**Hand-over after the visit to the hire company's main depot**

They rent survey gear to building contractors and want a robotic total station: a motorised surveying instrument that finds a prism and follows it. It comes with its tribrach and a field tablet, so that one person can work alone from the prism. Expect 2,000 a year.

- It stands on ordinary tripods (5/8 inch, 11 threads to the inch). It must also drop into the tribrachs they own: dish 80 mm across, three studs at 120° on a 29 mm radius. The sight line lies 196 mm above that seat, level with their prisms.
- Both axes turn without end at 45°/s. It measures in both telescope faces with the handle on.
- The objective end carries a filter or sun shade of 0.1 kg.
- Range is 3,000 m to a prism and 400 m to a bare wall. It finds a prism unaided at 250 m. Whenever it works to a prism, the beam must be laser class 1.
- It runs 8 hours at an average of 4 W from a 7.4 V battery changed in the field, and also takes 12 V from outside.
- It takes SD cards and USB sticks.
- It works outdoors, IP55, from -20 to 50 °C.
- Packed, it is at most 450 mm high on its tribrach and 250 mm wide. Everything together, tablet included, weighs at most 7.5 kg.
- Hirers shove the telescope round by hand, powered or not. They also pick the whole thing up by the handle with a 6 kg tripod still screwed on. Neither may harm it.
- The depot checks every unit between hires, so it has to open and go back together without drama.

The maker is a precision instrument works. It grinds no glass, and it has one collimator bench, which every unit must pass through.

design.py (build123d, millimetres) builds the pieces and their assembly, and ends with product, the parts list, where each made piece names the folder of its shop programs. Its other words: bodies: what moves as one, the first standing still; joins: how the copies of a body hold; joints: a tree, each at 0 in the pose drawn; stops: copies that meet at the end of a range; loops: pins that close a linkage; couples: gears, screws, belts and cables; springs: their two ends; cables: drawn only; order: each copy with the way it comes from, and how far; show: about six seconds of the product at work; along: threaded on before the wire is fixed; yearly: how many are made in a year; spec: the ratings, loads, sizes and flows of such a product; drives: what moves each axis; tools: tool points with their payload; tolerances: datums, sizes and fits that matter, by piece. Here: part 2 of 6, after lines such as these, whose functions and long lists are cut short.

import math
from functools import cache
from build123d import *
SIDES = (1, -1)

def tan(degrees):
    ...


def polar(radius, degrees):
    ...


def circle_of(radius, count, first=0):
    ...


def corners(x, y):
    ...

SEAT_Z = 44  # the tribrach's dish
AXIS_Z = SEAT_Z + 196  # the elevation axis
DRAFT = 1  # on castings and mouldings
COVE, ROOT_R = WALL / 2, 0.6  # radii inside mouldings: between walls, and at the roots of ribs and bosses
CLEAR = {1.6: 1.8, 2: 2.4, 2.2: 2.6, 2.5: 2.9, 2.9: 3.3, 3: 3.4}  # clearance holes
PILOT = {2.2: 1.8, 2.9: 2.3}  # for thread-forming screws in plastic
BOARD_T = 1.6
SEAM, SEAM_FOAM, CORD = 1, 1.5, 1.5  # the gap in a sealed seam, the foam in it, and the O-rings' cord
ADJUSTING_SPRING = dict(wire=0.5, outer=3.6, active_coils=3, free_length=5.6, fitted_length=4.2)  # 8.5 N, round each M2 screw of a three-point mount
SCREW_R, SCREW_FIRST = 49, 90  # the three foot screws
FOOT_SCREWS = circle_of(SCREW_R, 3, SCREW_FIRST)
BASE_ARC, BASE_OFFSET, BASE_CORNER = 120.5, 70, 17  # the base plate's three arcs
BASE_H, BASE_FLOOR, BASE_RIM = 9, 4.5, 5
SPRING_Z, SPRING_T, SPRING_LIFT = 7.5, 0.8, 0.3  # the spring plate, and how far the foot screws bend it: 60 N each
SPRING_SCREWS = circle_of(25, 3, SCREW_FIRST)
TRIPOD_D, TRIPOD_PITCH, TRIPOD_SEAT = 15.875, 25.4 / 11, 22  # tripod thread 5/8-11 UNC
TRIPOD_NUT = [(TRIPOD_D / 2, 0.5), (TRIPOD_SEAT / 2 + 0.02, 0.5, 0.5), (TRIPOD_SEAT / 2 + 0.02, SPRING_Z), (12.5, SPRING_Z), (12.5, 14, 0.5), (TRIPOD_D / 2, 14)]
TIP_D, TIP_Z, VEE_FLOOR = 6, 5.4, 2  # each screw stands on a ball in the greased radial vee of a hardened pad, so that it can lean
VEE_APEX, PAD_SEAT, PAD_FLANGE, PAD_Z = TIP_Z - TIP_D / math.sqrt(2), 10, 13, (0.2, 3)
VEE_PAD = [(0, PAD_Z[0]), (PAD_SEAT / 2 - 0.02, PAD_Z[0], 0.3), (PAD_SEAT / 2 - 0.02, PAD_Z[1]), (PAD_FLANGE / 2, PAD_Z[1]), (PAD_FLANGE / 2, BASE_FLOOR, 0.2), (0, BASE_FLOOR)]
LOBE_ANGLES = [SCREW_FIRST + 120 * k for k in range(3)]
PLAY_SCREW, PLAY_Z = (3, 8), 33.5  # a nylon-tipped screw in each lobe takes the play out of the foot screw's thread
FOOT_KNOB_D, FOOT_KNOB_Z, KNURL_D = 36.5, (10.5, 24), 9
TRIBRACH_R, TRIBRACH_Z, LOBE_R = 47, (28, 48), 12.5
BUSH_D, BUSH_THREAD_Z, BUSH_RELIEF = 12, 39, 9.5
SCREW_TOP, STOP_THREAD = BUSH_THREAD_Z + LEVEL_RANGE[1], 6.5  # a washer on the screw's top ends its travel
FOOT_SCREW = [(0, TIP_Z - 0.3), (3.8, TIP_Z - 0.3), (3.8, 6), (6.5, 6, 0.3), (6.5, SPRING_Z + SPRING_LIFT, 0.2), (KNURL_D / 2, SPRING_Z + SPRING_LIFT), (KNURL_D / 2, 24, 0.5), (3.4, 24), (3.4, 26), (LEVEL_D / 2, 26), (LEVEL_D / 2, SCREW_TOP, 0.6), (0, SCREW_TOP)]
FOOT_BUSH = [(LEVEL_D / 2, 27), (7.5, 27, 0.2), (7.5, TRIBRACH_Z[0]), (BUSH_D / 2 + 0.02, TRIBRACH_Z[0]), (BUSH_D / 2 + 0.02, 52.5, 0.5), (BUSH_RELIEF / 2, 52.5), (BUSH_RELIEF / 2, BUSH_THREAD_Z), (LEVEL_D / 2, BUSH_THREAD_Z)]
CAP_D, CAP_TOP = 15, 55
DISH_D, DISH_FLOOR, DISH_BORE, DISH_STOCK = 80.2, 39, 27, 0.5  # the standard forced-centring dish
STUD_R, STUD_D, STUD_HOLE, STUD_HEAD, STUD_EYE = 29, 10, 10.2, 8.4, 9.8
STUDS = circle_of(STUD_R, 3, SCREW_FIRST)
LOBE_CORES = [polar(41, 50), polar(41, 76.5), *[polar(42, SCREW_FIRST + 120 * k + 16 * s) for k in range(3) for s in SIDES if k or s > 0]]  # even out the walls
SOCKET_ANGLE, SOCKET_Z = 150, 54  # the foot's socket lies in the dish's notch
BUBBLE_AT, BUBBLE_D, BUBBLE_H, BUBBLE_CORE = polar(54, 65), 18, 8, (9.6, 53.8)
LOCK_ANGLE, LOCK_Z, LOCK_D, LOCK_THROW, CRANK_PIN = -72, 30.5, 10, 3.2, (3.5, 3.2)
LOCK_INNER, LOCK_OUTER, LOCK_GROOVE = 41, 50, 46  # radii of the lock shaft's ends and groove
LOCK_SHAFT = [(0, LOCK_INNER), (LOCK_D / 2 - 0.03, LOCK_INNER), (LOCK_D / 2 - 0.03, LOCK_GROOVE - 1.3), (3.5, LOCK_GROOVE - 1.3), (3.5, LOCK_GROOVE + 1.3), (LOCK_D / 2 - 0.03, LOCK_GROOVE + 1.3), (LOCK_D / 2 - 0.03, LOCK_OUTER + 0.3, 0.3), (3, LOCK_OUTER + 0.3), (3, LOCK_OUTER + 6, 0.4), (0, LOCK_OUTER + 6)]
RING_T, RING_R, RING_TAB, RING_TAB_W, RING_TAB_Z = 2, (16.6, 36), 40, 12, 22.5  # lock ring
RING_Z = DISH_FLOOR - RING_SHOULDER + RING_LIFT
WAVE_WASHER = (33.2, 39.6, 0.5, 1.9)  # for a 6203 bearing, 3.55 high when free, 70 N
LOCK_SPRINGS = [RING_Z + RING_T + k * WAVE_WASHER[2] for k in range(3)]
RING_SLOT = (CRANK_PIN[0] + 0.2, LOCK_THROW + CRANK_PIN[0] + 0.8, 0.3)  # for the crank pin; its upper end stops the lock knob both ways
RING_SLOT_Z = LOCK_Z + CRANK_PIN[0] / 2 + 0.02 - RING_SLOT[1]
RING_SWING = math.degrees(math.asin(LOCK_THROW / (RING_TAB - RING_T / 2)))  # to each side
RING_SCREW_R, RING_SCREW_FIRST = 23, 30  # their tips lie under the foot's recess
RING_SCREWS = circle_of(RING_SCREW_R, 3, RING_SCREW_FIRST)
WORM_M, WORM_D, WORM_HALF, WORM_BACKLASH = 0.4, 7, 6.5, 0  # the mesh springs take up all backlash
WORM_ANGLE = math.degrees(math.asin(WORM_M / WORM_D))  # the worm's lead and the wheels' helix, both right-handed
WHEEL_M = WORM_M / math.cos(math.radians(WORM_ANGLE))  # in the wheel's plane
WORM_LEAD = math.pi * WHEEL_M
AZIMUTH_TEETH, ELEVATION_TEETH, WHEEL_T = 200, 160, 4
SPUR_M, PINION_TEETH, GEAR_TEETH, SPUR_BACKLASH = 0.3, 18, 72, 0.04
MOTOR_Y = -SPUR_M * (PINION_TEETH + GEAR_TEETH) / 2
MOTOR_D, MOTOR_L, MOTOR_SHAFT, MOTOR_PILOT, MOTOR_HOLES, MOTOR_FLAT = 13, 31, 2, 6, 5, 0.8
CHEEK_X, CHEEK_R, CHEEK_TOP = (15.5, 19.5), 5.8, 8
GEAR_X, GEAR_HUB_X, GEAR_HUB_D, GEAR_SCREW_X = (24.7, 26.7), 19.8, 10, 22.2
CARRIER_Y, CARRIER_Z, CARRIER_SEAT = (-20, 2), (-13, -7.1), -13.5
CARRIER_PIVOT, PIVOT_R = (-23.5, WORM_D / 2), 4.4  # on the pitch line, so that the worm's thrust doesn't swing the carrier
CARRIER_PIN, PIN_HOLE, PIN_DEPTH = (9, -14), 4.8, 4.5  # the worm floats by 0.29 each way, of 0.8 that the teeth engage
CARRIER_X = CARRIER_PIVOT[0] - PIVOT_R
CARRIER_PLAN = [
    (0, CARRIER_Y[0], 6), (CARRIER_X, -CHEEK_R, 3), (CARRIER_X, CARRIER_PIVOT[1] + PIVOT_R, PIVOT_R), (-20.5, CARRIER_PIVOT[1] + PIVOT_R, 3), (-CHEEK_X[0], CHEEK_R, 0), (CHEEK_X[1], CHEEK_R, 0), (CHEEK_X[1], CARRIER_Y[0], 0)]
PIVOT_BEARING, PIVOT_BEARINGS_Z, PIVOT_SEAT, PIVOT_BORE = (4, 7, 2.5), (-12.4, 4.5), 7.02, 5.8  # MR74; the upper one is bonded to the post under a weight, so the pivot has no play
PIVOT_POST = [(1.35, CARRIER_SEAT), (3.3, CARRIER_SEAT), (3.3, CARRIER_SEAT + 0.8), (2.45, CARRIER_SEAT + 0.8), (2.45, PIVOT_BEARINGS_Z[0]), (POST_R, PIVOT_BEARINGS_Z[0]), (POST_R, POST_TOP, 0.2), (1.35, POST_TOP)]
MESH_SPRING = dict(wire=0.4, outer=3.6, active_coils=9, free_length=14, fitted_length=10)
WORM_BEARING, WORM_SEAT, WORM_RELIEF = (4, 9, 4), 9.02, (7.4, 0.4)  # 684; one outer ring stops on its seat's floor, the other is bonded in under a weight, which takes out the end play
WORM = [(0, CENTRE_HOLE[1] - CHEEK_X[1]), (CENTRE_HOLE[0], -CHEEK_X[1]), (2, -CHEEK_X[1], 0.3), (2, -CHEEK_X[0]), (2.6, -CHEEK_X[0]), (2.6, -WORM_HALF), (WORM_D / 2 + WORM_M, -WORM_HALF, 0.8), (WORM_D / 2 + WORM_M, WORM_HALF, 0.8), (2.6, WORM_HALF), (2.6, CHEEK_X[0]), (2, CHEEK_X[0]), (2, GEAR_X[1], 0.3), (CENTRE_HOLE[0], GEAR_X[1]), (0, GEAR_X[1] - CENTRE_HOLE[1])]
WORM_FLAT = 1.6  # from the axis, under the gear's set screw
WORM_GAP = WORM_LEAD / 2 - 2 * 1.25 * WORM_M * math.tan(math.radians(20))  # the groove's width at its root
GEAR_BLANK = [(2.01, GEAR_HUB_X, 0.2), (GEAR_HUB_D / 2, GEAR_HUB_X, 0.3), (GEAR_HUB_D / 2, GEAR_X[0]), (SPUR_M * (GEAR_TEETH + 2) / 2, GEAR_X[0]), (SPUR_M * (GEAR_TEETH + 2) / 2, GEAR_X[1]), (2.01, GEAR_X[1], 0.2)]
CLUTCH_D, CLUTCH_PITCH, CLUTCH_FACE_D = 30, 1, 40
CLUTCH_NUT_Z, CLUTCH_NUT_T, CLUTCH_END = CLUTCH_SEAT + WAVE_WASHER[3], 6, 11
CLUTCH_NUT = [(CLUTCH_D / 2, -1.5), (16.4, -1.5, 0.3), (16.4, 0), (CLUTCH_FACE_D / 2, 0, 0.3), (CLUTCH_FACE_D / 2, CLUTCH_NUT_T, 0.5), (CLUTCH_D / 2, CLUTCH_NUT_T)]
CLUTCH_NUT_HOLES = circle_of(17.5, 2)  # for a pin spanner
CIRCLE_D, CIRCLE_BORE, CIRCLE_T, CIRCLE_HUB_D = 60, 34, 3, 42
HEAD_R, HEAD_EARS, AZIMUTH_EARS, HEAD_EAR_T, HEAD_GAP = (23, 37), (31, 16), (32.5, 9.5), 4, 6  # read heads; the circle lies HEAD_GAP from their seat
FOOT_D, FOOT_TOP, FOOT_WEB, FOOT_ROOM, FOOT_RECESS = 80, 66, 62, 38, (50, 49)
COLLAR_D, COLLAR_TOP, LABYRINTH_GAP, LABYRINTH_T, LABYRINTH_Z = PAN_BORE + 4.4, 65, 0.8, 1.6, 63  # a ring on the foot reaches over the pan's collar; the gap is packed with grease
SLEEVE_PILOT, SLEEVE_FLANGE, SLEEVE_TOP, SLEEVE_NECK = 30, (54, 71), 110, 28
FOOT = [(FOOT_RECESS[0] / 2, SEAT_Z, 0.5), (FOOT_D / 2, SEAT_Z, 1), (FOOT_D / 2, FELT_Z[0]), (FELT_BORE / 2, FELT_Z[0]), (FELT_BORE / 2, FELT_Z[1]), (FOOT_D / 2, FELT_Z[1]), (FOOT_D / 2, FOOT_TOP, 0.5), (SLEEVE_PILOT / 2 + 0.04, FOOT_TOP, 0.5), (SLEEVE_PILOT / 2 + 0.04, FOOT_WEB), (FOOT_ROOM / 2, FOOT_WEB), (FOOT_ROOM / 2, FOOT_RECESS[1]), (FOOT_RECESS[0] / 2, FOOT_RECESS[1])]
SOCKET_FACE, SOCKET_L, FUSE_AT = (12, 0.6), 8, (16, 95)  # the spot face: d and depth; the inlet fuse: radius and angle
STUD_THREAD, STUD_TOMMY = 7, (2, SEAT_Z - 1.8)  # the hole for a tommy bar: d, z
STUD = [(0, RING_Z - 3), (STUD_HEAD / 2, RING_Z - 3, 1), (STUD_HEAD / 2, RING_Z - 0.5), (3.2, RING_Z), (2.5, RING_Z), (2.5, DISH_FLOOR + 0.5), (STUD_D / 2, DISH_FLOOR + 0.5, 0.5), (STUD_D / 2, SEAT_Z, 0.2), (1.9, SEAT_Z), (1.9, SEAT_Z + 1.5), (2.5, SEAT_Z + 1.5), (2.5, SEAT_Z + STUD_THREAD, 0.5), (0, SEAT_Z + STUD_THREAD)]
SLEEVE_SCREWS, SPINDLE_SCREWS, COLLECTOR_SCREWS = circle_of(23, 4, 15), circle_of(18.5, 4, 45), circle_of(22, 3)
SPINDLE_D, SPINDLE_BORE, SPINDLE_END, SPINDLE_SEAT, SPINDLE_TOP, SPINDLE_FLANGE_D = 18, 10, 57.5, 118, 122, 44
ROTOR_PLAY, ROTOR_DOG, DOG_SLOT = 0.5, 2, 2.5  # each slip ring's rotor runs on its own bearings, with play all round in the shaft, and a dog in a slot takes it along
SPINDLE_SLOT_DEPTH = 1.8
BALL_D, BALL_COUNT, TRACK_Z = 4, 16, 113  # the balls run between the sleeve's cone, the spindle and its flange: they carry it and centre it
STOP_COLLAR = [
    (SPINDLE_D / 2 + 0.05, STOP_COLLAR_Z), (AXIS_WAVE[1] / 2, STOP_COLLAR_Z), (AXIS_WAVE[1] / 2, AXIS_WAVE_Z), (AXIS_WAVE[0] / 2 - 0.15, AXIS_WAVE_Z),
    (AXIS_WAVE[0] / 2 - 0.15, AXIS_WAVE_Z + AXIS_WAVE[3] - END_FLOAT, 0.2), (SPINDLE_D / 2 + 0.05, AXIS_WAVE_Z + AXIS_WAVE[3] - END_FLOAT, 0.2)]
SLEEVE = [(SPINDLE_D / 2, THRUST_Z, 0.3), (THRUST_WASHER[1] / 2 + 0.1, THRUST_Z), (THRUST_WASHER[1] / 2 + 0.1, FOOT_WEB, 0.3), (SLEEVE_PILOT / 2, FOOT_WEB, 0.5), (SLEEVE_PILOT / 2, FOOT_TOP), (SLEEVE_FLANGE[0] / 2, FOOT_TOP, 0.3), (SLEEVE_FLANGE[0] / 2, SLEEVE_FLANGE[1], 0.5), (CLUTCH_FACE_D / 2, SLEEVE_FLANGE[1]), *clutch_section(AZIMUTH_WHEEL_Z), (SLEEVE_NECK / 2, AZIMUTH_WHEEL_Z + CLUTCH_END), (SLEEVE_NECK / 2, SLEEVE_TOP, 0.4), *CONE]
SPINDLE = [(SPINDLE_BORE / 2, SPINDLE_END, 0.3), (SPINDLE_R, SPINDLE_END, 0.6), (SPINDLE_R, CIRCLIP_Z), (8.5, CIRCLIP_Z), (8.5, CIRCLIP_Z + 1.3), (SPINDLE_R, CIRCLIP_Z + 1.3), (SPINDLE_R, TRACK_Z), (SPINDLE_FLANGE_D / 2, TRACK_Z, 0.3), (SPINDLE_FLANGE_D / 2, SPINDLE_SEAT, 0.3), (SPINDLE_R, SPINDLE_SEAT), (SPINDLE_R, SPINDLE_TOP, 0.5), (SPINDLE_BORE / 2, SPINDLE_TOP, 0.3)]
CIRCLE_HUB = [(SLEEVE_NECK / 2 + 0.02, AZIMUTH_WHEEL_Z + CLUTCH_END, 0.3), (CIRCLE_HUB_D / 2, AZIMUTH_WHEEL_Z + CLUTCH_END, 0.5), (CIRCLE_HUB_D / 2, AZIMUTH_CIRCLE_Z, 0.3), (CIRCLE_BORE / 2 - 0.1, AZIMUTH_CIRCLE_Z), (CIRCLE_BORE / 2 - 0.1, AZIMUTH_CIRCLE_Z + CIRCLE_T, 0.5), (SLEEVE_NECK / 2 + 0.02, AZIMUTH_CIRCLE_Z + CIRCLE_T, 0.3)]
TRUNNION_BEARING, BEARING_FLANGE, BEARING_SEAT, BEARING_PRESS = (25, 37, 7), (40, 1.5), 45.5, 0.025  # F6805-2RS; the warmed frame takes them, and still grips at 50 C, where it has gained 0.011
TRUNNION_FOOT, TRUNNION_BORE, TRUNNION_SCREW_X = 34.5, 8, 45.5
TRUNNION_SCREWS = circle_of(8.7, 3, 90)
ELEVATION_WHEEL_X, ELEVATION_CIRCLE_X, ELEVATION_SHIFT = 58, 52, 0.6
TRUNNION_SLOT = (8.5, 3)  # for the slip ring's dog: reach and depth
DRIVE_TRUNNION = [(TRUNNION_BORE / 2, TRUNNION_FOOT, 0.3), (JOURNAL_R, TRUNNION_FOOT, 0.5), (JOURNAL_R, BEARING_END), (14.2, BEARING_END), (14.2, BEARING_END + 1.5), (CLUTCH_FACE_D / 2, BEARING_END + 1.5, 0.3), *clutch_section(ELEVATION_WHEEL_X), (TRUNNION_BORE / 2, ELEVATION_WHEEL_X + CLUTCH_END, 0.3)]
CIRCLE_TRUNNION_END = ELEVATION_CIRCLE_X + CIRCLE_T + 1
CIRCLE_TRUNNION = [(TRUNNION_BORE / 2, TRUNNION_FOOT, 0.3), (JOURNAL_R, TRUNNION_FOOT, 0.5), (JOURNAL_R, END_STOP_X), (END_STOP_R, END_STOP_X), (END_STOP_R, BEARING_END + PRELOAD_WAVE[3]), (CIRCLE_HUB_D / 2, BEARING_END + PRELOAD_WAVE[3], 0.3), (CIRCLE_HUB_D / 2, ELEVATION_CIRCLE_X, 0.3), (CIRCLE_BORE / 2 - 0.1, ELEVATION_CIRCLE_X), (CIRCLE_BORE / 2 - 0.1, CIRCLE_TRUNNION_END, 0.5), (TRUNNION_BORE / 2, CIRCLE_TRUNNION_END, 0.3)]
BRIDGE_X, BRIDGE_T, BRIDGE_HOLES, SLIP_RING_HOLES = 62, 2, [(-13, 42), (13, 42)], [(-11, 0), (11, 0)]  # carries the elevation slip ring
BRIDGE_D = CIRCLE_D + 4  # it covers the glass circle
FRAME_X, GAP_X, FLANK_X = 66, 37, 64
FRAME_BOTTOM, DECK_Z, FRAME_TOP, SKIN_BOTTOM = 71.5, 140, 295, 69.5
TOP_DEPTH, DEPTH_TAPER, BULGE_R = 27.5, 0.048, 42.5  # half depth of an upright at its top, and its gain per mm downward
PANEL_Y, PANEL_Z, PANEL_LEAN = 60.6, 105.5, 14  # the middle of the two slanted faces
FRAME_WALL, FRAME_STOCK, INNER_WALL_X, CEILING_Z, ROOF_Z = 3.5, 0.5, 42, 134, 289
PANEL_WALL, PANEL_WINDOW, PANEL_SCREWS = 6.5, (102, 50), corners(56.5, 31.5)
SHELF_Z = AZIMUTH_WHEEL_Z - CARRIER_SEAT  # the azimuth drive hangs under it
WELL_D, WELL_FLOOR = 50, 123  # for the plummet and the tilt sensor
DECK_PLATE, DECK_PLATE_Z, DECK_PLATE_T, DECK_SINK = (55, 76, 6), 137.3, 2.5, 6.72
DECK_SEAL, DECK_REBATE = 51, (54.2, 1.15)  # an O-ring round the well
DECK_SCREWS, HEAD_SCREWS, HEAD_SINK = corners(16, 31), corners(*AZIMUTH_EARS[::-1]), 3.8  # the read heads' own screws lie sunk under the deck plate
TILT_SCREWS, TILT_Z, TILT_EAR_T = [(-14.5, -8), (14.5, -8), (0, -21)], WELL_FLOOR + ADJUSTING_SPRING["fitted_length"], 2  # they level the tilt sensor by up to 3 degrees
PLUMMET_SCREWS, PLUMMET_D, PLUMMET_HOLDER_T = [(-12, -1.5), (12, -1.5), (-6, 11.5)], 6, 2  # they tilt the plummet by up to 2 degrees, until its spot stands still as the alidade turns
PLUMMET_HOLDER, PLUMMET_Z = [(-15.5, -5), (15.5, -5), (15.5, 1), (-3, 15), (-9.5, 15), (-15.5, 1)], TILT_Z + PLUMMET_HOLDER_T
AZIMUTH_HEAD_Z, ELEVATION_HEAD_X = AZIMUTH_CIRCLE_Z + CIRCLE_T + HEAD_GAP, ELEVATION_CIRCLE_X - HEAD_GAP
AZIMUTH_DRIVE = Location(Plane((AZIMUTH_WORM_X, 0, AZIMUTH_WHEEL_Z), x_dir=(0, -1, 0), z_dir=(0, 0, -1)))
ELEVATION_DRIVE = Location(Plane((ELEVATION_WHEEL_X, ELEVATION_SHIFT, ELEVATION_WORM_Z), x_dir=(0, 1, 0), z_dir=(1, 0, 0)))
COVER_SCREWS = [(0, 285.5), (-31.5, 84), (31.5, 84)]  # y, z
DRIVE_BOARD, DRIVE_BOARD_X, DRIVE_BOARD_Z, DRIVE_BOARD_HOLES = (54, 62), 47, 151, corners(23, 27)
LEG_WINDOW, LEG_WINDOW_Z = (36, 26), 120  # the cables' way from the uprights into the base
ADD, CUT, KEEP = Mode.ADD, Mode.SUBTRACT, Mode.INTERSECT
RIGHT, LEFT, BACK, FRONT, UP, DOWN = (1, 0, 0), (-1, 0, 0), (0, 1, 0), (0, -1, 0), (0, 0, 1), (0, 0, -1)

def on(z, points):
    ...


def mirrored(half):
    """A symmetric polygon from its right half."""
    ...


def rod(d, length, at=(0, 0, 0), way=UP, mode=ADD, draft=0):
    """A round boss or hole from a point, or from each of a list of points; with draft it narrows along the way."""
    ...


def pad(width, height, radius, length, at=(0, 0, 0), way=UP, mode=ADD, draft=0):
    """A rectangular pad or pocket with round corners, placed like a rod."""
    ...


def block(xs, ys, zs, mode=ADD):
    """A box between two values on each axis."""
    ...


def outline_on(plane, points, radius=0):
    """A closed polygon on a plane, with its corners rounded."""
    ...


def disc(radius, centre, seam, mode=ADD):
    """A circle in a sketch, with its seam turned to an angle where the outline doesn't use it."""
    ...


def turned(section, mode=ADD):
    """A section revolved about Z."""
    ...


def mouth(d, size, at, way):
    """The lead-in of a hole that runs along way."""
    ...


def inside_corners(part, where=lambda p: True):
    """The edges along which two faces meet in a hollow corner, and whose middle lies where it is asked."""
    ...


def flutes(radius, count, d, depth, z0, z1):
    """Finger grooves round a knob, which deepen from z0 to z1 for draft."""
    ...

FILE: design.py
def dimples(points, d, z, length, draft=0):
    """Grooves along Z whose round ends are centred on z."""
    with BuildPart(mode=Mode.PRIVATE) as groove:
        with BuildSketch(Plane.XZ):
            with BuildLine():
                end = RadiusArc((0, -d / 2), polar(d / 2, -draft), -d / 2)
                Polyline(end @ 1, ((end @ 1).X + length * tan(draft), length), (0, length), end @ 0)
            make_face()
        revolve(axis=Axis.Z)
    add([Pos(x, y, z) * Rot(0, 0, math.degrees(math.atan2(y, x))) * groove.part for x, y in points], mode=CUT)


def flat_gasket(outside, inside, thickness):
    """A frame of foam at its free thickness; outside and inside are (width, height, radius)."""
    pad(*outside, thickness)
    pad(*inside, thickness, mode=CUT)


def teeth(module, count, backlash):
    """The outline of an involute gear, 20 degrees, with a tooth on +X."""
    pitch = module * count / 2
    base, tip, root = pitch * math.cos(math.radians(20)), pitch + module, pitch - 1.25 * module
    involute = lambda r: math.tan(a := math.acos(min(base / r, 1))) - a
    half = lambda r: math.degrees((math.pi * module / 2 - backlash) / (2 * pitch) + involute(pitch) - involute(r))
    edges = []
    for k in range(count):
        spot = lambda r, side, step=0: polar(r, 360 * (k + step) / count + side * half(r))
        for side in (-1, 1):
            flank = [spot(r, side) for r in (root, pitch, tip)][::-side]
            edges.append(Edge.make_three_point_arc(*flank) if count < 100 else Edge.make_line(flank[0], flank[2]))
            edges.append(Edge.make_line(flank[2], spot(tip, 1) if side < 0 else spot(root, -1, 1)))
    return Face(Wire(edges))


def helical_groove(section, lead, first, turns):
    """Cuts a right-handed groove about Z, turn by turn; its section (r, z) lies on +X at z = first."""
    radius = sum(r for r, z in section) / len(section)
    for k in range(math.ceil(turns)):
        helix = Wire([Edge.make_helix(lead, min(turns - k, 1) * lead, radius)])
        add(Pos(0, 0, first + k * lead) * Solid.sweep(outline_on(Plane.XZ, section).face(), helix, is_frenet=True), mode=CUT, clean=False)


# ---------------------------------------------------------------- Standard parts

CAP_HEADS = {1.6: (3, 1.5), 2: (3.8, 1.5), 2.5: (4.5, 2), 3: (5.5, 2.5)}  # ISO 4762: head, key
PAN_HEADS = {2.2: (4.2, 1.8), 2.5: (5, 2.1), 2.9: (5.5, 2.4)}  # ISO 7045 and thread-forming: head, height


def hexagon(across, depth, z, mode=CUT):
    with BuildSketch(Plane.XY.offset(z)) as socket:
        RegularPolygon(across / 2, 6, major_radius=False)
    extrude(socket.sketch, amount=-depth, mode=mode)


@cache
def make_cap_screw(d, length):
    head, key = CAP_HEADS[d]
    with BuildPart() as screw:
        turned([(0, -length), (d / 2, -length, 0.12 * d), (d / 2, 0), (head / 2, 0), (head / 2, d, 0.1 * d), (0, d)])
        hexagon(key, 0.55 * d, d)
    return screw.part


@cache
def make_pan_screw(d, length):
    head, high = PAN_HEADS[d]
    tip = [(0.1 * d, -length), (d / 2, 0.8 * d - length)] if d in PILOT else [(d / 2, -length, 0.12 * d)]
    with BuildPart() as screw:
        turned([(0, -length), *tip, (d / 2, 0), (head / 2, 0), (head / 2, high), (0, high)])
        fillet(screw.edges().group_by(Axis.Z)[-1], 0.55 * high)
        for size in ((0.5 * head, 0.25 * d), (0.25 * d, 0.5 * head)):  # cross recess
            pad(*size, 0, 0.55 * high, (0, 0, high), DOWN, CUT)
    return screw.part


@cache
def make_countersunk_screw(d, length):
    with BuildPart() as screw:
        turned([(0, -length), (d / 2, -length, 0.1 * d), (d / 2, -0.62 * d), (1.12 * d, 0), (0, 0)])
        hexagon(2 * d / 3, 0.44 * d, 0)
    return screw.part


@cache
def make_set_screw(d, length):
    with BuildPart() as screw:
        turned([(0, -length), (d / 2, -length, 0.12 * d), (d / 2, 0), (0, 0)])
        hexagon(0.48 * d, 0.39 * length, 0)
    return screw.part


@cache
def make_tipped_screw(d, length, tip):
    """A set screw with a dog point or a nylon tip; tip is its diameter and length."""
    with BuildPart() as screw:
        turned([(0, -length), (tip[0] / 2, -length), (tip[0] / 2, tip[1] - length), (d / 2, tip[1] - length, 0.1 * d), (d / 2, 0), (0, 0)])
        hexagon(0.5 * d, 0.6 * d, 0)
    return screw.part


@cache
def make_shoulder_screw(shoulder):
    """DIN 923 M3."""
    with BuildPart() as screw:
        turned([(0, -4.5), (1.5, -4.5, 0.3), (1.5, 0), (2, 0, 0.1), (2, shoulder), (3.5, shoulder), (3.5, shoulder + 1.8, 0.3), (0, shoulder + 1.8)])
        pad(8, 0.8, 0, 0.9, (0, 0, shoulder + 1.8), DOWN, CUT)
    return screw.part


@cache
def make_dowel(d, length):
    with BuildPart() as pin:
        turned([(0, 0), (d / 2, 0, 0.1 * d), (d / 2, length, 0.1 * d), (0, length)])
    return pin.part


@cache
def make_ring(bore, outside, width):
    """A washer, spacer, seal, bearing ring or glass ring, standing on z = 0."""
    with BuildPart() as ring:
        rod(outside, width)
        if bore:
            rod(bore, width, mode=CUT)
    return ring.part


def coil(spring):
    """A coil spring at its fitted length."""
    add(make_ring(spring["outer"] - 2 * spring["wire"], spring["outer"], spring["fitted_length"]))


@cache
def make_adjusting_spring():
    with BuildPart() as spring:
        coil(ADJUSTING_SPRING)
    return spring.part


@cache
def make_o_ring(bore):
    with BuildPart() as ring:
        Torus((bore + CORD) / 2, CORD / 2)
    return ring.part


@cache
def make_ball(d):
    with BuildPart() as ball:
        Sphere(d / 2)
    return ball.part


@cache
def make_slab(width, height, radius, thickness):
    """A pane, pad or cell, standing on z = 0."""
    with BuildPart() as slab:
        pad(width, height, radius, thickness)
    return slab.part


@cache
def make_wave_washer(bore, outside, thickness, height):
    """At its working height."""
    wave = (height - thickness) / 2
    rim = lambda r: Edge.make_spline([(*polar(r, a), wave + wave * polar(1, 3 * a)[0]) for a in range(0, 360, 10)], periodic=True)
    with BuildPart() as washer:
        extrude(Face.make_surface_from_curves(rim(bore / 2), rim(outside / 2)), amount=thickness, dir=UP)
    return washer.part


def bare_board(width, height, holes, hole):
    pad(width, height, 2, BOARD_T)
    rod(hole, BOARD_T, on(0, holes), mode=CUT)


# ---------------------------------------------------------------- Tribrach


def base_outline(inset, plane):
    with BuildSketch(plane) as outline:
        arc = BASE_ARC - inset
        tips = circle_of(math.sqrt(arc**2 - 0.75 * BASE_OFFSET**2) - BASE_OFFSET / 2, 3, SCREW_FIRST)
        with BuildLine():
            for k in range(3):
                RadiusArc(tips[k - 1], tips[k], -arc)
        make_face()
        fillet(outline.vertices(), BASE_CORNER - inset)
    return outline.sketch


@cache
def base_casting():
    with BuildPart() as base:
        extrude(base_outline(0, Plane.XY), amount=BASE_H)
        draft(base.faces().filter_by(GeomType.CYLINDER), Plane.XY, 2 * DRAFT)
        fillet(base.edges().group_by(Axis.Z)[-1], 1.2)
        with BuildPart(mode=CUT) as tray:
            extrude(base_outline(BASE_RIM, Plane.XY.offset(BASE_FLOOR)), amount=BASE_H - BASE_FLOOR)
            draft(tray.faces().filter_by(GeomType.CYLINDER), Plane.XY.offset(BASE_H), -5 * DRAFT)
        rod(30, SPRING_Z - BASE_FLOOR, (0, 0, BASE_FLOOR), draft=5)
        rod(10, SPRING_Z - BASE_FLOOR, on(BASE_FLOOR, SPRING_SCREWS), draft=5)
        rod(TRIPOD_SEAT - 0.6, SPRING_Z, (0, 0, SPRING_Z), DOWN, CUT, 1.5)
        rod(PAD_SEAT - 0.7, BASE_FLOOR, on(BASE_FLOOR, FOOT_SCREWS), DOWN, CUT, 2)
    return base.part


def make_base_plate():
    with BuildPart() as base:
        add(base_casting())
        rod(TRIPOD_SEAT, SPRING_Z, mode=CUT)
        rod(3, SPRING_Z, on(0, SPRING_SCREWS), mode=CUT)
        rod(PAD_SEAT, BASE_FLOOR, on(0, FOOT_SCREWS), mode=CUT)
        rod(PAD_FLANGE + 0.2, BASE_FLOOR - PAD_Z[1], on(PAD_Z[1], FOOT_SCREWS), mode=CUT)
    return base.part


def make_vee_pad():
    """Its vee runs along X."""
    with BuildPart() as seat:
        turned(VEE_PAD)
        vee = outline_on(Plane.YZ, mirrored([(z - VEE_APEX, z) for z in (VEE_FLOOR, BASE_FLOOR)]))
        extrude(vee, amount=PAD_FLANGE, both=True, mode=CUT)
    return seat.part


def make_spring_plate():
    with BuildPart() as plate:
        with BuildSketch(Plane.XY.offset(SPRING_Z)):
            RegularPolygon(SCREW_R + 18, 3, rotation=SCREW_FIRST)
            fillet(vertices(), 9)
            Circle(13, mode=CUT)
            with Locations(*FOOT_SCREWS):
                Circle(KNURL_D / 2 + 0.6, mode=CUT)
            with Locations(*SPRING_SCREWS):
                Circle(CLEAR[3] / 2, mode=CUT)
        extrude(amount=SPRING_T)
    return plate.part


def make_tripod_nut():
    with BuildPart() as nut:
        turned(TRIPOD_NUT)
    return nut.part


def make_foot_screw():
    with BuildPart() as screw:
        turned(FOOT_SCREW)
        rod(TIP_D + 0.1, TIP_Z + TIP_D / 2, mode=CUT)
        rod(3, STOP_THREAD, (0, 0, SCREW_TOP), DOWN, CUT)
    return screw.part


def make_foot_bush():
    with BuildPart() as bush:
        turned(FOOT_BUSH)
        rod(CLEAR[3], BUSH_D, (0, 0, PLAY_Z), RIGHT, CUT)
    return bush.part


def make_foot_knob():
    low, high = FOOT_KNOB_Z
    with BuildPart() as knob:
        rod(FOOT_KNOB_D, high - low, (0, 0, low), draft=DRAFT)
        chamfer(knob.edges().group_by(Axis.Z)[-1], 1.5)
        flutes(FOOT_KNOB_D / 2, 12, 9, 0.9, low, high)
        rod(FOOT_KNOB_D - 6.4, high - low - 2.6, (0, 0, low), mode=CUT, draft=DRAFT)
        rod(KNURL_D + 5, 10, (0, 0, high - 1), DOWN, draft=DRAFT)
        fillet(inside_corners(knob.part), COVE)
        bore = KNURL_D / 2 - 0.045  # pressed on the knurl
        turned([(0, high - 11), (bore + 0.037, high - 11), (bore, high - 7), (bore, high - 4), (bore + 0.037, high), (0, high)], CUT)
    return knob.part


def make_foot_cap():
    with BuildPart() as cap:
        rod(CAP_D, CAP_TOP - TRIBRACH_Z[1], (0, 0, TRIBRACH_Z[1]), draft=DRAFT)
        fillet(cap.edges().group_by(Axis.Z)[-1], 1.2)
        rod(BUSH_D + 0.2, CAP_TOP - TRIBRACH_Z[1] - 1.7, (0, 0, TRIBRACH_Z[1]), mode=CUT, draft=0.6)
    return cap.part


def tribrach_hollow():
    low, spring_seat = TRIBRACH_Z[0], LOCK_SPRINGS[-1] + WAVE_WASHER[3]
    with BuildPart() as hollow:
        rod(85, DISH_FLOOR - low + 6, (0, 0, low - 6), draft=2 * DRAFT)
        rod(21, DISH_FLOOR - low, on(DISH_FLOOR, FOOT_SCREWS), DOWN, CUT, 2 * DRAFT)
        rod(9, DISH_FLOOR + 1.5 - low, on(low, LOBE_CORES), draft=2 * DRAFT)
        rod(WAVE_WASHER[1] + 1, spring_seat - DISH_FLOOR, (0, 0, DISH_FLOOR), draft=2 * DRAFT)
        rod(2 * RING_R[0] - 0.2, 5, (0, 0, spring_seat), DOWN, CUT, DRAFT)  # the pilot of the lock ring and its springs
    return hollow.part


def bubble_cores():
    """They keep the walls even under the bubble and beside it."""
    with BuildPart() as cores:
        rod(BUBBLE_D + 1, 9, (*BUBBLE_AT, TRIBRACH_Z[0]), draft=3 * DRAFT)
        rod(4.6, 16, (*BUBBLE_CORE, TRIBRACH_Z[0]), draft=2 * DRAFT)
    return cores.part


@cache
def tribrach_casting():
    low, high = TRIBRACH_Z
    with BuildPart() as body:
        with BuildSketch(Plane.XY.offset(low)) as outline:
            disc(TRIBRACH_R, (0, 0), SCREW_FIRST)
            for x, y in (*FOOT_SCREWS, BUBBLE_AT):
                disc(LOBE_R, (x, y), math.degrees(math.atan2(-y, -x)))
            fillet([v for v in outline.vertices() if Vector(v.X, v.Y).length < TRIBRACH_R + 0.1], 14)
            fillet([v for v in outline.vertices() if abs(math.dist((v.X, v.Y), BUBBLE_AT) - LOBE_R) + abs(math.dist((v.X, v.Y), FOOT_SCREWS[0]) - LOBE_R) < 0.01], 14)
        extrude(amount=high - low, taper=1.5 * DRAFT)
        with BuildPart(mode=Mode.PRIVATE) as boss:
            for way, length in ((UP, 10), (DOWN, 5.5)):
                pad(12, 17, 2, length, (LOCK_OUTER - 6, 0, low), way, draft=2 * DRAFT)
        add(Rot(0, 0, LOCK_ANGLE) * boss.part)
        add(tribrach_hollow(), mode=CUT)
        rod(DISH_D - 2 * DISH_STOCK, high - SEAT_Z - DISH_STOCK, (0, 0, high), DOWN, CUT, 3 * DRAFT)
        with BuildPart(mode=Mode.PRIVATE) as notch:
            pad(20, 14, 0, high - SEAT_Z - DISH_STOCK, (DISH_D / 2, 0, high), DOWN, draft=5 * DRAFT)
        add(Rot(0, 0, SOCKET_ANGLE) * notch.part, mode=CUT)
        rod(DISH_BORE, 10, (0, 0, SEAT_Z + 1), DOWN, CUT, 2 * DRAFT)
        rod(STUD_HOLE - 0.6, SEAT_Z + 1 - DISH_FLOOR, on(SEAT_Z + 1, STUDS), DOWN, CUT, 3 * DRAFT)
        rod(BUBBLE_D + 1, BUBBLE_H, (*BUBBLE_AT, high), DOWN, CUT, 3 * DRAFT)
        add(bubble_cores(), mode=CUT)
        rod(BUSH_D - 0.8, high - low, on(high, FOOT_SCREWS), DOWN, CUT, 1.5 * DRAFT)
    return body.part


def make_tribrach_body():
    low, high = TRIBRACH_Z
    with BuildPart() as body:
        add(tribrach_casting())
        rod(DISH_D, high - SEAT_Z, (0, 0, SEAT_Z), mode=CUT)
        rod(BUSH_D, high - low, on(low, FOOT_SCREWS), mode=CUT)
        rod(STUD_HOLE, SEAT_Z - DISH_FLOOR, on(DISH_FLOOR, STUDS), mode=CUT)
        for angle in LOBE_ANGLES:
            rod(PLAY_SCREW[0], LOBE_R, (*polar(SCREW_R, angle), PLAY_Z), (*polar(1, angle), 0), CUT)
        rod(3, SEAT_Z - DISH_FLOOR, on(DISH_FLOOR, RING_SCREWS), mode=CUT)
        rod(LOCK_D, 12, (*polar(LOCK_OUTER + 1, LOCK_ANGLE), LOCK_Z), (*polar(-1, LOCK_ANGLE), 0), CUT)
        rod(2.5, 8, (*polar(LOCK_GROOVE, LOCK_ANGLE), LOCK_Z), DOWN, CUT)
    return body.part


def lock_ring_flat():
    """The ring and the root of its tab, which points along +X."""
    locked = SCREW_FIRST - LOCK_ANGLE - RING_SWING
    with BuildSketch() as flat:
        Circle(RING_R[1])
        Rectangle(RING_TAB - 2 * RING_T, RING_TAB_W, align=(Align.MIN, Align.CENTER))
        Circle(RING_R[0], mode=CUT)
        for k in range(3):
            SlotArc(Edge.make_circle(STUD_R, start_angle=locked + 120 * k - 1, end_angle=locked + 120 * k + 2 * RING_SWING), 5.4, mode=CUT)
            with Locations(polar(STUD_R, locked + 120 * k + 2 * RING_SWING)):
                Circle(STUD_EYE / 2, mode=CUT)  # lets the stud's head through
            guide = RING_SCREW_FIRST - LOCK_ANGLE + 120 * k
            SlotArc(Edge.make_circle(RING_SCREW_R, start_angle=guide - RING_SWING - 1, end_angle=guide + RING_SWING + 1), 4.4, mode=CUT)
    return flat.sketch


def make_lock_ring():
    bend_x, bend_z = RING_TAB - 2 * RING_T, RING_Z - RING_T
    with BuildPart() as ring:
        extrude(Pos(0, 0, RING_Z) * lock_ring_flat(), amount=RING_T, dir=UP)
        with BuildSketch(Plane.XZ):
            with Locations((bend_x, bend_z)):
                Circle(2 * RING_T)
                Circle(RING_T, mode=CUT)
                Rectangle(2 * RING_T, 2 * RING_T, align=Align.MIN, mode=KEEP)
            with Locations((RING_TAB, RING_TAB_Z)):
                Rectangle(RING_T, bend_z - RING_TAB_Z, align=(Align.MAX, Align.MIN))
        extrude(amount=RING_TAB_W / 2, both=True)
        with BuildSketch(Plane.YZ.offset(RING_TAB)):
            with Locations((0, RING_SLOT_Z)):
                RectangleRounded(*RING_SLOT, align=(Align.CENTER, Align.MIN))
        extrude(amount=-RING_T, mode=CUT)
    return ring.part


def make_lock_shaft():
    with BuildPart() as shaft:
        turned(LOCK_SHAFT)
        rod(*CRANK_PIN, (0, LOCK_THROW, LOCK_INNER), DOWN)
    return shaft.part


def make_lock_knob():
    foot = LOCK_OUTER + 0.3
    with BuildPart() as knob:
        rod(11, 8, (0, 0, foot), draft=2 * DRAFT)
        pad(3.6, 26, 1.5, 8.5, (0, 0, foot), draft=2 * DRAFT)
        rod(5.92, 6, (0, 0, foot), mode=CUT)  # pressed on the knurl
    return knob.part


def make_bubble():
    with BuildPart() as vial:
        turned([(0, 0), (BUBBLE_D / 2, 0), (BUBBLE_D / 2, BUBBLE_H, 0.5), (6.5, BUBBLE_H), (6.5, 3), (0, 3)])
    return vial.part


# ---------------------------------------------------------------- Worm drive


def make_worm_carrier():
    (low, top), (inner, outer) = CARRIER_Z, CHEEK_X
    with BuildPart() as carrier:
        with BuildSketch(Plane.XY.offset(low)) as plan:
            Polygon(*[corner[:2] for corner in CARRIER_PLAN[::-1]], align=None)
            for x, y, radius in (corner for corner in CARRIER_PLAN if corner[2]):
                fillet(plan.vertices().sort_by_distance((x, y, 0))[0], radius)
            with Locations((0, CARRIER_Y[1])):
                RectangleRounded(2 * inner, 20, 3.5, align=(Align.CENTER, Align.MIN), mode=CUT)  # passes the wheel
        extrude(amount=CHEEK_TOP - low)
        block((-inner, inner), (CARRIER_Y[0], CHEEK_R), (top, CHEEK_TOP), CUT)
        block((CARRIER_X, -inner), (CARRIER_Y[0], -CHEEK_R), (top, CHEEK_TOP), CUT)
        rod(WORM_SEAT, 2 * outer, (outer, 0, 0), LEFT, CUT)
        rod(*WORM_RELIEF, (-outer, 0, 0), LEFT, CUT)
        mouth(WORM_SEAT, 0.3, (outer, 0, 0), LEFT)
        rod(MOTOR_PILOT, outer - inner, (outer, MOTOR_Y, 0), LEFT, CUT)
        rod(CLEAR[1.6], outer - inner, [(outer, MOTOR_Y, s * MOTOR_HOLES) for s in SIDES], LEFT, CUT)
        rod(PIVOT_BORE, CHEEK_TOP - low, (*CARRIER_PIVOT, low), mode=CUT)
        for face, floor, way in ((low, PIVOT_BEARINGS_Z[0] + PIVOT_BEARING[2], UP), (CHEEK_TOP, PIVOT_BEARINGS_Z[1], DOWN)):
            rod(PIVOT_SEAT, abs(floor - face), (*CARRIER_PIVOT, face), way, CUT)
            mouth(PIVOT_SEAT, 0.3, (*CARRIER_PIVOT, face), way)
        rod(PIN_HOLE, top - low, (*CARRIER_PIN, low), mode=CUT)  # limits the swing
        rod(3.9, CARRIER_PIN[1] + 2 + MESH_SPRING["fitted_length"] - CARRIER_Y[0], (CARRIER_PIN[0], CARRIER_Y[0], (low + top) / 2), BACK, CUT)
    return carrier.part


def make_pivot_post():
    with BuildPart() as post:
        turned(PIVOT_POST)
    return post.part


@cache
def make_worm():
    root, rise = WORM_D / 2 - 1.25 * WORM_M, 2.25 * WORM_M + 0.1
    flank = WORM_GAP / 2 + rise * tan(20)
    with BuildPart() as worm:
        turned(WORM)
        helical_groove([(root, -WORM_GAP / 2), (root + rise, -flank), (root + rise, flank), (root, WORM_GAP / 2)], WORM_LEAD, -6 * WORM_LEAD, 12)
        block((WORM_FLAT, 3), (-3, 3), (GEAR_SCREW_X - 1.5, GEAR_SCREW_X + 1.5), CUT)
    return worm.part


def make_worm_gear():
    with BuildPart() as gear:
        extrude(Pos(0, 0, GEAR_HUB_X) * teeth(SPUR_M, GEAR_TEETH, SPUR_BACKLASH), amount=GEAR_X[1] - GEAR_HUB_X, dir=UP)
        turned([(r + 0.1 * (r > GEAR_HUB_D), *rest) for r, *rest in GEAR_BLANK], KEEP)
        rod(2, GEAR_HUB_D, (0, 0, GEAR_SCREW_X), RIGHT, CUT)
    return gear.part


def make_pinion():
    with BuildPart() as pinion:
        extrude(Pos(0, 0, GEAR_HUB_X) * teeth(SPUR_M, PINION_TEETH, SPUR_BACKLASH), amount=GEAR_X[1] - GEAR_HUB_X, dir=UP)
        rod(MOTOR_SHAFT, GEAR_X[1], mode=CUT)  # slides on the motor's shaft
        mouth(MOTOR_SHAFT, 0.2, (0, 0, GEAR_HUB_X), UP)
        rod(1.6, GEAR_HUB_D, (0, 0, GEAR_SCREW_X), RIGHT, CUT)
    return pinion.part


def make_mesh_spring():
    with BuildPart() as spring:
        coil(MESH_SPRING)
    return spring.part

def make_motor_stator():
    with BuildPart() as motor:
        turned([(0, -MOTOR_L), (MOTOR_D / 2, -MOTOR_L, 0.5), (MOTOR_D / 2, 0, 0.2), (MOTOR_PILOT / 2 - 0.01, 0), (MOTOR_PILOT / 2 - 0.01, 1, 0.2), (1.02, 1), (1.02, -2), (4.6, -2), (4.6, -23), (0, -23)])
        rod(1.6, 2.8, [(0, s * MOTOR_HOLES, 0) for s in SIDES], DOWN, CUT)
    return motor.part


def make_motor_rotor():
    with BuildPart() as rotor:
        end, radius = GEAR_X[1] - CHEEK_X[0], MOTOR_SHAFT / 2 - 0.005
        turned([(0, -22.8), (4.4, -22.8), (4.4, -2.2), (radius, -2.2), (radius, end, 0.2), (0, end)])
        block((MOTOR_FLAT, 2), (-1, 1), (3, end), CUT)
    return rotor.part


def wheel_blank(count):
    tip, bore = WHEEL_M * (count + 2) / 2, CLUTCH_D / 2 + 0.02
    return [(bore, -WHEEL_T / 2, 0.3), (tip, -WHEEL_T / 2), (tip, WHEEL_T / 2), (bore, WHEEL_T / 2, 0.3)]


def wheel_lead(count):
    return math.pi * WHEEL_M * count / tan(WORM_ANGLE)


def worm_wheel(count):
    """Its teeth slant by the worm's lead."""
    outline, twist = teeth(WHEEL_M, count, WORM_BACKLASH).outer_wire(), 360 * WHEEL_T / wheel_lead(count)
    add(Solid.make_loft([Pos(0, 0, s * WHEEL_T / 2) * Rot(0, 0, s * twist / 2) * outline for s in SIDES], ruled=True), clean=False)
    bore = wheel_blank(count)[0][0]
    turned([(0, -WHEEL_T / 2), (bore + 0.3, -WHEEL_T / 2), (bore, 0.3 - WHEEL_T / 2), (bore, WHEEL_T / 2 - 0.3), (bore + 0.3, WHEEL_T / 2), (0, WHEEL_T / 2)], CUT)


def make_azimuth_wheel():
    with BuildPart() as wheel:
        worm_wheel(AZIMUTH_TEETH)
    return wheel.part


def make_elevation_wheel():
    with BuildPart() as wheel:
        worm_wheel(ELEVATION_TEETH)
    return wheel.part


def make_clutch_nut():
    with BuildPart() as nut:
        turned(CLUTCH_NUT)
        rod(2.5, 3, on(CLUTCH_NUT_T, CLUTCH_NUT_HOLES), DOWN, CUT)
    return nut.part


@cache
def make_read_head(ears, hole):
    """A fork over the circle's rim: line sensor in the first jaw, LED and prism in the second."""
    with BuildPart() as head:
        block(HEAD_R, (-7, 7), (0, 2 * HEAD_GAP + CIRCLE_T - 1))
        block((0, CIRCLE_D / 2 + 1), (-7, 7), (HEAD_GAP - 1, HEAD_GAP + CIRCLE_T + 1), CUT)
        pad(5.8, 2 * ears[1] + 5.8, 2.8, HEAD_EAR_T, (ears[0], 0, 0))
        rod(hole, HEAD_EAR_T, [(ears[0], s * ears[1], 0) for s in SIDES], mode=CUT)
    return head.part


# ---------------------------------------------------------------- Foot and azimuth axis


def make_foot():
    with BuildPart() as foot:
        turned(FOOT)
        rod(5, STUD_THREAD + 1.5, on(SEAT_Z, STUDS), mode=CUT)
        rod(2.5, 6, on(FOOT_RECESS[1], COLLECTOR_SCREWS), mode=CUT)
        rod(3, 6.5, on(FOOT_TOP, SLEEVE_SCREWS), DOWN, CUT)
        rod(9, FOOT_D / 2, (0, 0, SOCKET_Z), (*polar(1, SOCKET_ANGLE), 0), CUT)  # M9 x 0.5
        rod(*SOCKET_FACE, (*polar(FOOT_D / 2, SOCKET_ANGLE), SOCKET_Z), (*polar(-1, SOCKET_ANGLE), 0), CUT)
    return foot.part


def make_stud():
    with BuildPart() as stud:
        turned(STUD)
        rod(STUD_TOMMY[0], STUD_D, (-STUD_D / 2, 0, STUD_TOMMY[1]), RIGHT, CUT)
    return stud.part


def make_sleeve():
    with BuildPart() as sleeve:
        turned(SLEEVE)
        rod(CLEAR[3], SLEEVE_FLANGE[1] - FOOT_TOP, on(FOOT_TOP, SLEEVE_SCREWS), mode=CUT)
    return sleeve.part


def make_spindle():
    with BuildPart() as spindle:
        turned(SPINDLE)
        rod(CLEAR[3], SPINDLE_SEAT - TRACK_Z, on(SPINDLE_SEAT, SPINDLE_SCREWS), DOWN, CUT)
        pad(SPINDLE_D + 2, DOG_SLOT, 0, SPINDLE_SLOT_DEPTH, (0, 0, SPINDLE_END), mode=CUT)
    return spindle.part


def make_stop_collar():
    with BuildPart() as collar:
        turned(STOP_COLLAR)
    return collar.part


def make_labyrinth_ring():
    """It is centred by the sleeve's flange."""
    bore, lip, top = SLEEVE_FLANGE[0] / 2 + 0.15, COLLAR_D / 2 + LABYRINTH_GAP, FOOT_TOP + LABYRINTH_T
    with BuildPart() as ring:
        turned([(bore, FOOT_TOP), (lip, FOOT_TOP), (lip + 0.06, LABYRINTH_Z), (lip + LABYRINTH_T, LABYRINTH_Z), (lip + LABYRINTH_T - 0.06, top, 0.5), (bore + 0.03, top)])
        fillet(ring.edges().filter_by(GeomType.CIRCLE).filter_by_position(Axis.Z, FOOT_TOP, FOOT_TOP).sort_by(SortBy.RADIUS)[-1], 0.4)
    return ring.part


def make_circle_hub():
    with BuildPart() as hub:
        turned(CIRCLE_HUB)
    return hub.part


def make_circlip():
    with BuildPart() as ring:
        with BuildSketch():
            with Locations((0, 0.5)):
                Circle(10.4)
            with Locations((-3.8, -5), (3.8, -5)):
                Rectangle(4, 12, align=(Align.CENTER, Align.MAX))
            Circle(12.4, mode=KEEP)
            Circle(8.5, mode=CUT)
            Rectangle(3.6, 16, align=(Align.CENTER, Align.MAX), mode=CUT)
            with Locations((-3.8, -9.7), (3.8, -9.7)):
                Circle(1, mode=CUT)
        extrude(amount=1.2)
    return ring.part


def make_azimuth_slip_ring_stator():
    seat = FOOT_RECESS[1]
    with BuildPart() as stator:
        turned([(2.5, seat - 1.5), (24.9, seat - 1.5), (24.9, seat), (13, seat), (13, SPINDLE_END - 0.8), (7.05, SPINDLE_END - 0.8), (7.05, seat), (2.5, seat)])
        rod(CLEAR[2.5], 1.5, on(seat, COLLECTOR_SCREWS), DOWN, CUT)
    return stator.part


def make_azimuth_slip_ring_rotor():
    shoulder, stub = SPINDLE_END - ROTOR_PLAY, SPINDLE_BORE / 2 - ROTOR_PLAY
    with BuildPart() as rotor:
        turned([(2, FOOT_RECESS[1] + 0.3), (7, FOOT_RECESS[1] + 0.3), (7, shoulder), (stub, shoulder), (stub, SPINDLE_END + 6, 0.3), (2, SPINDLE_END + 6)])
        block((stub - 0.5, 6.8), (-ROTOR_DOG / 2, ROTOR_DOG / 2), (shoulder, shoulder + SPINDLE_SLOT_DEPTH))
    return rotor.part


def make_socket():
    with BuildPart() as socket:
        turned([(0, -SOCKET_L), (4.5, -SOCKET_L, 0.4), (4.5, 0), (5.4, 0), (5.4, 2.5, 0.5), (3.5, 2.5), (3.5, -6), (0, -6)])
    return socket.part


def make_plummet_holder():
    with BuildPart() as holder:
        extrude(outline_on(Plane.XY, PLUMMET_HOLDER, 2), amount=PLUMMET_HOLDER_T)
        rod(PLUMMET_D, PLUMMET_HOLDER_T, mode=CUT)
        rod(CLEAR[2], PLUMMET_HOLDER_T, on(0, PLUMMET_SCREWS), mode=CUT)
    return holder.part


def make_tilt_sensor():
    """On a foot with three ears."""
    with BuildPart() as sensor:
        with BuildSketch() as foot:
            with Locations(*TILT_SCREWS):
                Circle(2.5)
            with Locations((0, -8.5)):
                Rectangle(29, 4, align=(Align.CENTER, Align.MAX))
                Rectangle(22, 11, align=(Align.CENTER, Align.MAX))
            with Locations(*TILT_SCREWS):
                Circle(CLEAR[2] / 2, mode=CUT)
        extrude(amount=TILT_EAR_T)
        pad(22, 9, 2, 6.5, (0, -13.8, TILT_EAR_T))
    return sensor.part


# ---------------------------------------------------------------- Elevation axis


def trunnion_screw_holes():
    rod(CLEAR[3], TRUNNION_SCREW_X, on(0, TRUNNION_SCREWS), mode=CUT)
    rod(6, 30, on(TRUNNION_SCREW_X, TRUNNION_SCREWS), mode=CUT)


def make_drive_trunnion():
    with BuildPart() as trunnion:
        turned(DRIVE_TRUNNION)
        trunnion_screw_holes()
    return trunnion.part


def make_circle_trunnion():
    with BuildPart() as trunnion:
        turned(CIRCLE_TRUNNION)
        trunnion_screw_holes()
        reach, deep = TRUNNION_SLOT
        with BuildSketch(Plane.XY.offset(CIRCLE_TRUNNION_END)):
            SlotCenterPoint((0, -reach / 2), (0, DOG_SLOT / 2 - reach), DOG_SLOT)
        extrude(amount=-deep, mode=CUT)
    return trunnion.part


def make_trunnion_bearing_outer():
    outside, width, (flange, flange_t) = TRUNNION_BEARING[1] / 2, TRUNNION_BEARING[2], BEARING_FLANGE
    with BuildPart() as ring:
        turned([(14.45, 0.4), (16.7, 0.4), (16.7, 0), (outside, 0, 0.3), (outside, width - flange_t), (flange / 2, width - flange_t), (flange / 2, width), (16.7, width), (16.7, width - 0.4), (14.45, width - 0.4)])
    return ring.part


def make_bearing_outer(bore, outside, width):
    """The outer ring of a miniature bearing, with its shields."""
    shield, ring = (bore + 0.34 * (outside - bore)) / 2, (outside - 0.32 * (outside - bore)) / 2
    with BuildPart() as outer:
        turned([(shield, 0.3), (ring, 0.3), (ring, 0), (outside / 2, 0, 0.15), (outside / 2, width, 0.15), (ring, width), (ring, width - 0.3), (shield, width - 0.3)])
    return outer.part


def make_bridge():
    with BuildPart() as bridge:
        with BuildSketch() as flat:
            disc(BRIDGE_D / 2, (0, 0), 90)
            RectangleRounded(34, 46, 4, align=(Align.CENTER, Align.MIN))
            with Locations((0, 46)):
                Circle(7, mode=CUT)  # passes the cover's boss
            Circle(8.1, mode=CUT)
            with Locations(*BRIDGE_HOLES):
                Circle(CLEAR[2.5] / 2, mode=CUT)
        extrude(amount=BRIDGE_T)
        rod(2, BRIDGE_T, on(0, SLIP_RING_HOLES), mode=CUT)
    return bridge.part


def make_elevation_slip_ring_stator():
    seat = BRIDGE_X + BRIDGE_T
    with BuildPart() as stator:
        turned([(4.05, CIRCLE_TRUNNION_END + 1), (8, CIRCLE_TRUNNION_END + 1), (8, seat), (14, seat), (14, seat + 2), (8, seat + 2), (8, seat + 10), (0, seat + 10), (0, seat + 8), (4.05, seat + 8)])
        rod(CLEAR[2], 2, on(seat, SLIP_RING_HOLES), mode=CUT)
    return stator.part


def make_elevation_slip_ring_rotor():
    shoulder, stub, end = CIRCLE_TRUNNION_END + ROTOR_PLAY, TRUNNION_BORE / 2 - ROTOR_PLAY, BRIDGE_X + BRIDGE_T + 7.8
    with BuildPart() as rotor:
        turned([(0, CIRCLE_TRUNNION_END - 6), (stub, CIRCLE_TRUNNION_END - 6, 0.3), (stub, shoulder), (4, shoulder), (4, end), (0, end)])
        rod(ROTOR_DOG, TRUNNION_SLOT[0] - 1.5, (0, 0, CIRCLE_TRUNNION_END - TRUNNION_SLOT[1] / 2), FRONT)
    return rotor.part


# ---------------------------------------------------------------- Alidade frame


def depth(z):
    """Half the depth of an upright."""
    return TOP_DEPTH + (FRAME_TOP - z) * DEPTH_TAPER


def panel_y(z):
    return PANEL_Y - (z - PANEL_Z) * tan(PANEL_LEAN)


def spot(place, *point):
    return tuple((place * Pos(*point)).position)


def way_of(place, way=UP):
    return tuple(round(v, 9) for v in Vector(spot(place, *way)) - place.position)


def wedge(plan, z0, z1, mode=KEEP):
    extrude(outline_on(Plane.XY.offset(z0), plan), amount=z1 - z0, mode=mode)


def ridge(x, slope, reach=100):
    """In plan: all within x of the middle, with sides that lean in from y = 0."""
    return mirrored([(x - reach * slope, -reach), (x, 0), (x - reach * slope, reach)])


@cache
def upright_hollow():
    """The room in the right upright, with the bosses that both uprights have."""
    reach = FRAME_X - INNER_WALL_X
    with BuildPart() as hollow:
        half = [(depth(DECK_Z) - FRAME_WALL - 0.5, SHELF_Z + 5), (depth(DECK_Z) - FRAME_WALL, DECK_Z), (depth(ROOF_Z) - FRAME_WALL, ROOF_Z)]
        extrude(outline_on(Plane((FRAME_X, 0, 0), x_dir=FRONT, z_dir=LEFT), mirrored(half), 3), amount=reach, taper=DRAFT)
        rod(2 * (BULGE_R - FRAME_WALL), reach, (FRAME_X, 0, AXIS_Z), LEFT, draft=DRAFT)
        rod(45, BEARING_SEAT + FRAME_STOCK - INNER_WALL_X, (INNER_WALL_X, 0, AXIS_Z), RIGHT, CUT, 3)
        rod(9, reach, (INNER_WALL_X, *COVER_SCREWS[0]), RIGHT, CUT, 1.5)
        rod(TRUNNION_BEARING[1] - 1, 10, (BEARING_SEAT + 1, 0, AXIS_Z), LEFT, draft=2)
        pad(*LEG_WINDOW, 4, 6, (INNER_WALL_X + 0.5, 0, LEG_WINDOW_Z), LEFT, draft=3)
    return hollow.part


@cache
def upright_hollows():
    with BuildPart() as right:
        add(upright_hollow())
        for place, stock in ((CARRIER_PIVOT, FRAME_STOCK), (CARRIER_PIN, 0)):
            rod(9, ELEVATION_WHEEL_X + CARRIER_SEAT + stock - INNER_WALL_X, (INNER_WALL_X, *spot(ELEVATION_DRIVE, *place)[1:]), RIGHT, CUT, 3)
        rod(7, DRIVE_BOARD_X - INNER_WALL_X, [(INNER_WALL_X, y, DRIVE_BOARD_Z + z) for y, z in DRIVE_BOARD_HOLES], RIGHT, CUT, 3)
    with BuildPart() as left:
        add(upright_hollow())
        rod(8.5, ELEVATION_HEAD_X - INNER_WALL_X, [(INNER_WALL_X, y, AXIS_Z + z) for y, z in corners(*HEAD_EARS)], RIGHT, CUT, 3)
        rod(7.5, BRIDGE_X - INNER_WALL_X, [(INNER_WALL_X, y, AXIS_Z + z) for y, z in BRIDGE_HOLES], RIGHT, CUT, 1.5)
    return right.part, Rot(0, 0, 180) * left.part


@cache
def base_hollow():
    inset = PANEL_WALL / polar(1, PANEL_LEAN)[0]
    with BuildPart() as hollow:
        extrude(outline_on(Plane.YZ, mirrored([(panel_y(z) - inset, z) for z in (FRAME_BOTTOM, CEILING_Z)])), amount=FRAME_X, both=True)
        pad(2 * FLANK_X - 7, 160, 0, CEILING_Z - FRAME_BOTTOM, (0, 0, FRAME_BOTTOM), mode=KEEP, draft=0.6)
        pad(2 * FRAME_X + 20, 55, 0, SHELF_Z - FRAME_BOTTOM, (0, 0, FRAME_BOTTOM), draft=DRAFT)  # room for the azimuth drive
        for s in SIDES:  # the uprights run on down to their shelves
            pad(80, 2 * depth(DECK_Z) + 1.5, 3, CEILING_Z - SHELF_Z, (s * (GAP_X + 40), 0, CEILING_Z), DOWN, CUT, DRAFT)
        rod(WELL_D + 7, CEILING_Z - SPINDLE_SEAT + FRAME_STOCK, (0, 0, CEILING_Z), DOWN, CUT, 2)
        rod(9.5, CEILING_Z - AZIMUTH_HEAD_Z + FRAME_STOCK, on(CEILING_Z, HEAD_SCREWS), DOWN, CUT, 2)
        pad(7.5, 9, 0, CEILING_Z - SPINDLE_SEAT + FRAME_STOCK - 1, on(CEILING_Z, corners(AZIMUTH_EARS[1], AZIMUTH_EARS[0] - 4.5)), DOWN, CUT, 2)  # ties these bosses to the well
        rod(8, 6, on(CEILING_Z, DECK_SCREWS), DOWN, CUT, 3)
        rod(9, CEILING_Z - SHELF_Z + FRAME_STOCK, (*spot(AZIMUTH_DRIVE, *CARRIER_PIVOT)[:2], CEILING_Z), DOWN, CUT, 1.5)
        block((-FRAME_X, FRAME_X), (-100, 100), (FRAME_BOTTOM, CEILING_Z), KEEP)
    return hollow.part


@cache
def deck_hollow():
    with BuildPart() as hollow:
        width, length, radius = DECK_PLATE
        pad(width + 0.6, length + 0.6, radius, FRAME_TOP + 30 - DECK_PLATE_Z, (0, 0, DECK_PLATE_Z), draft=0)
        rod(WELL_D, DECK_PLATE_Z - WELL_FLOOR, (0, 0, DECK_PLATE_Z), DOWN, draft=2.5)
        rod(*DECK_REBATE, (0, 0, DECK_PLATE_Z), DOWN)
        rod(6.4, HEAD_SINK, on(DECK_PLATE_Z, HEAD_SCREWS), DOWN, draft=3)
    return hollow.part
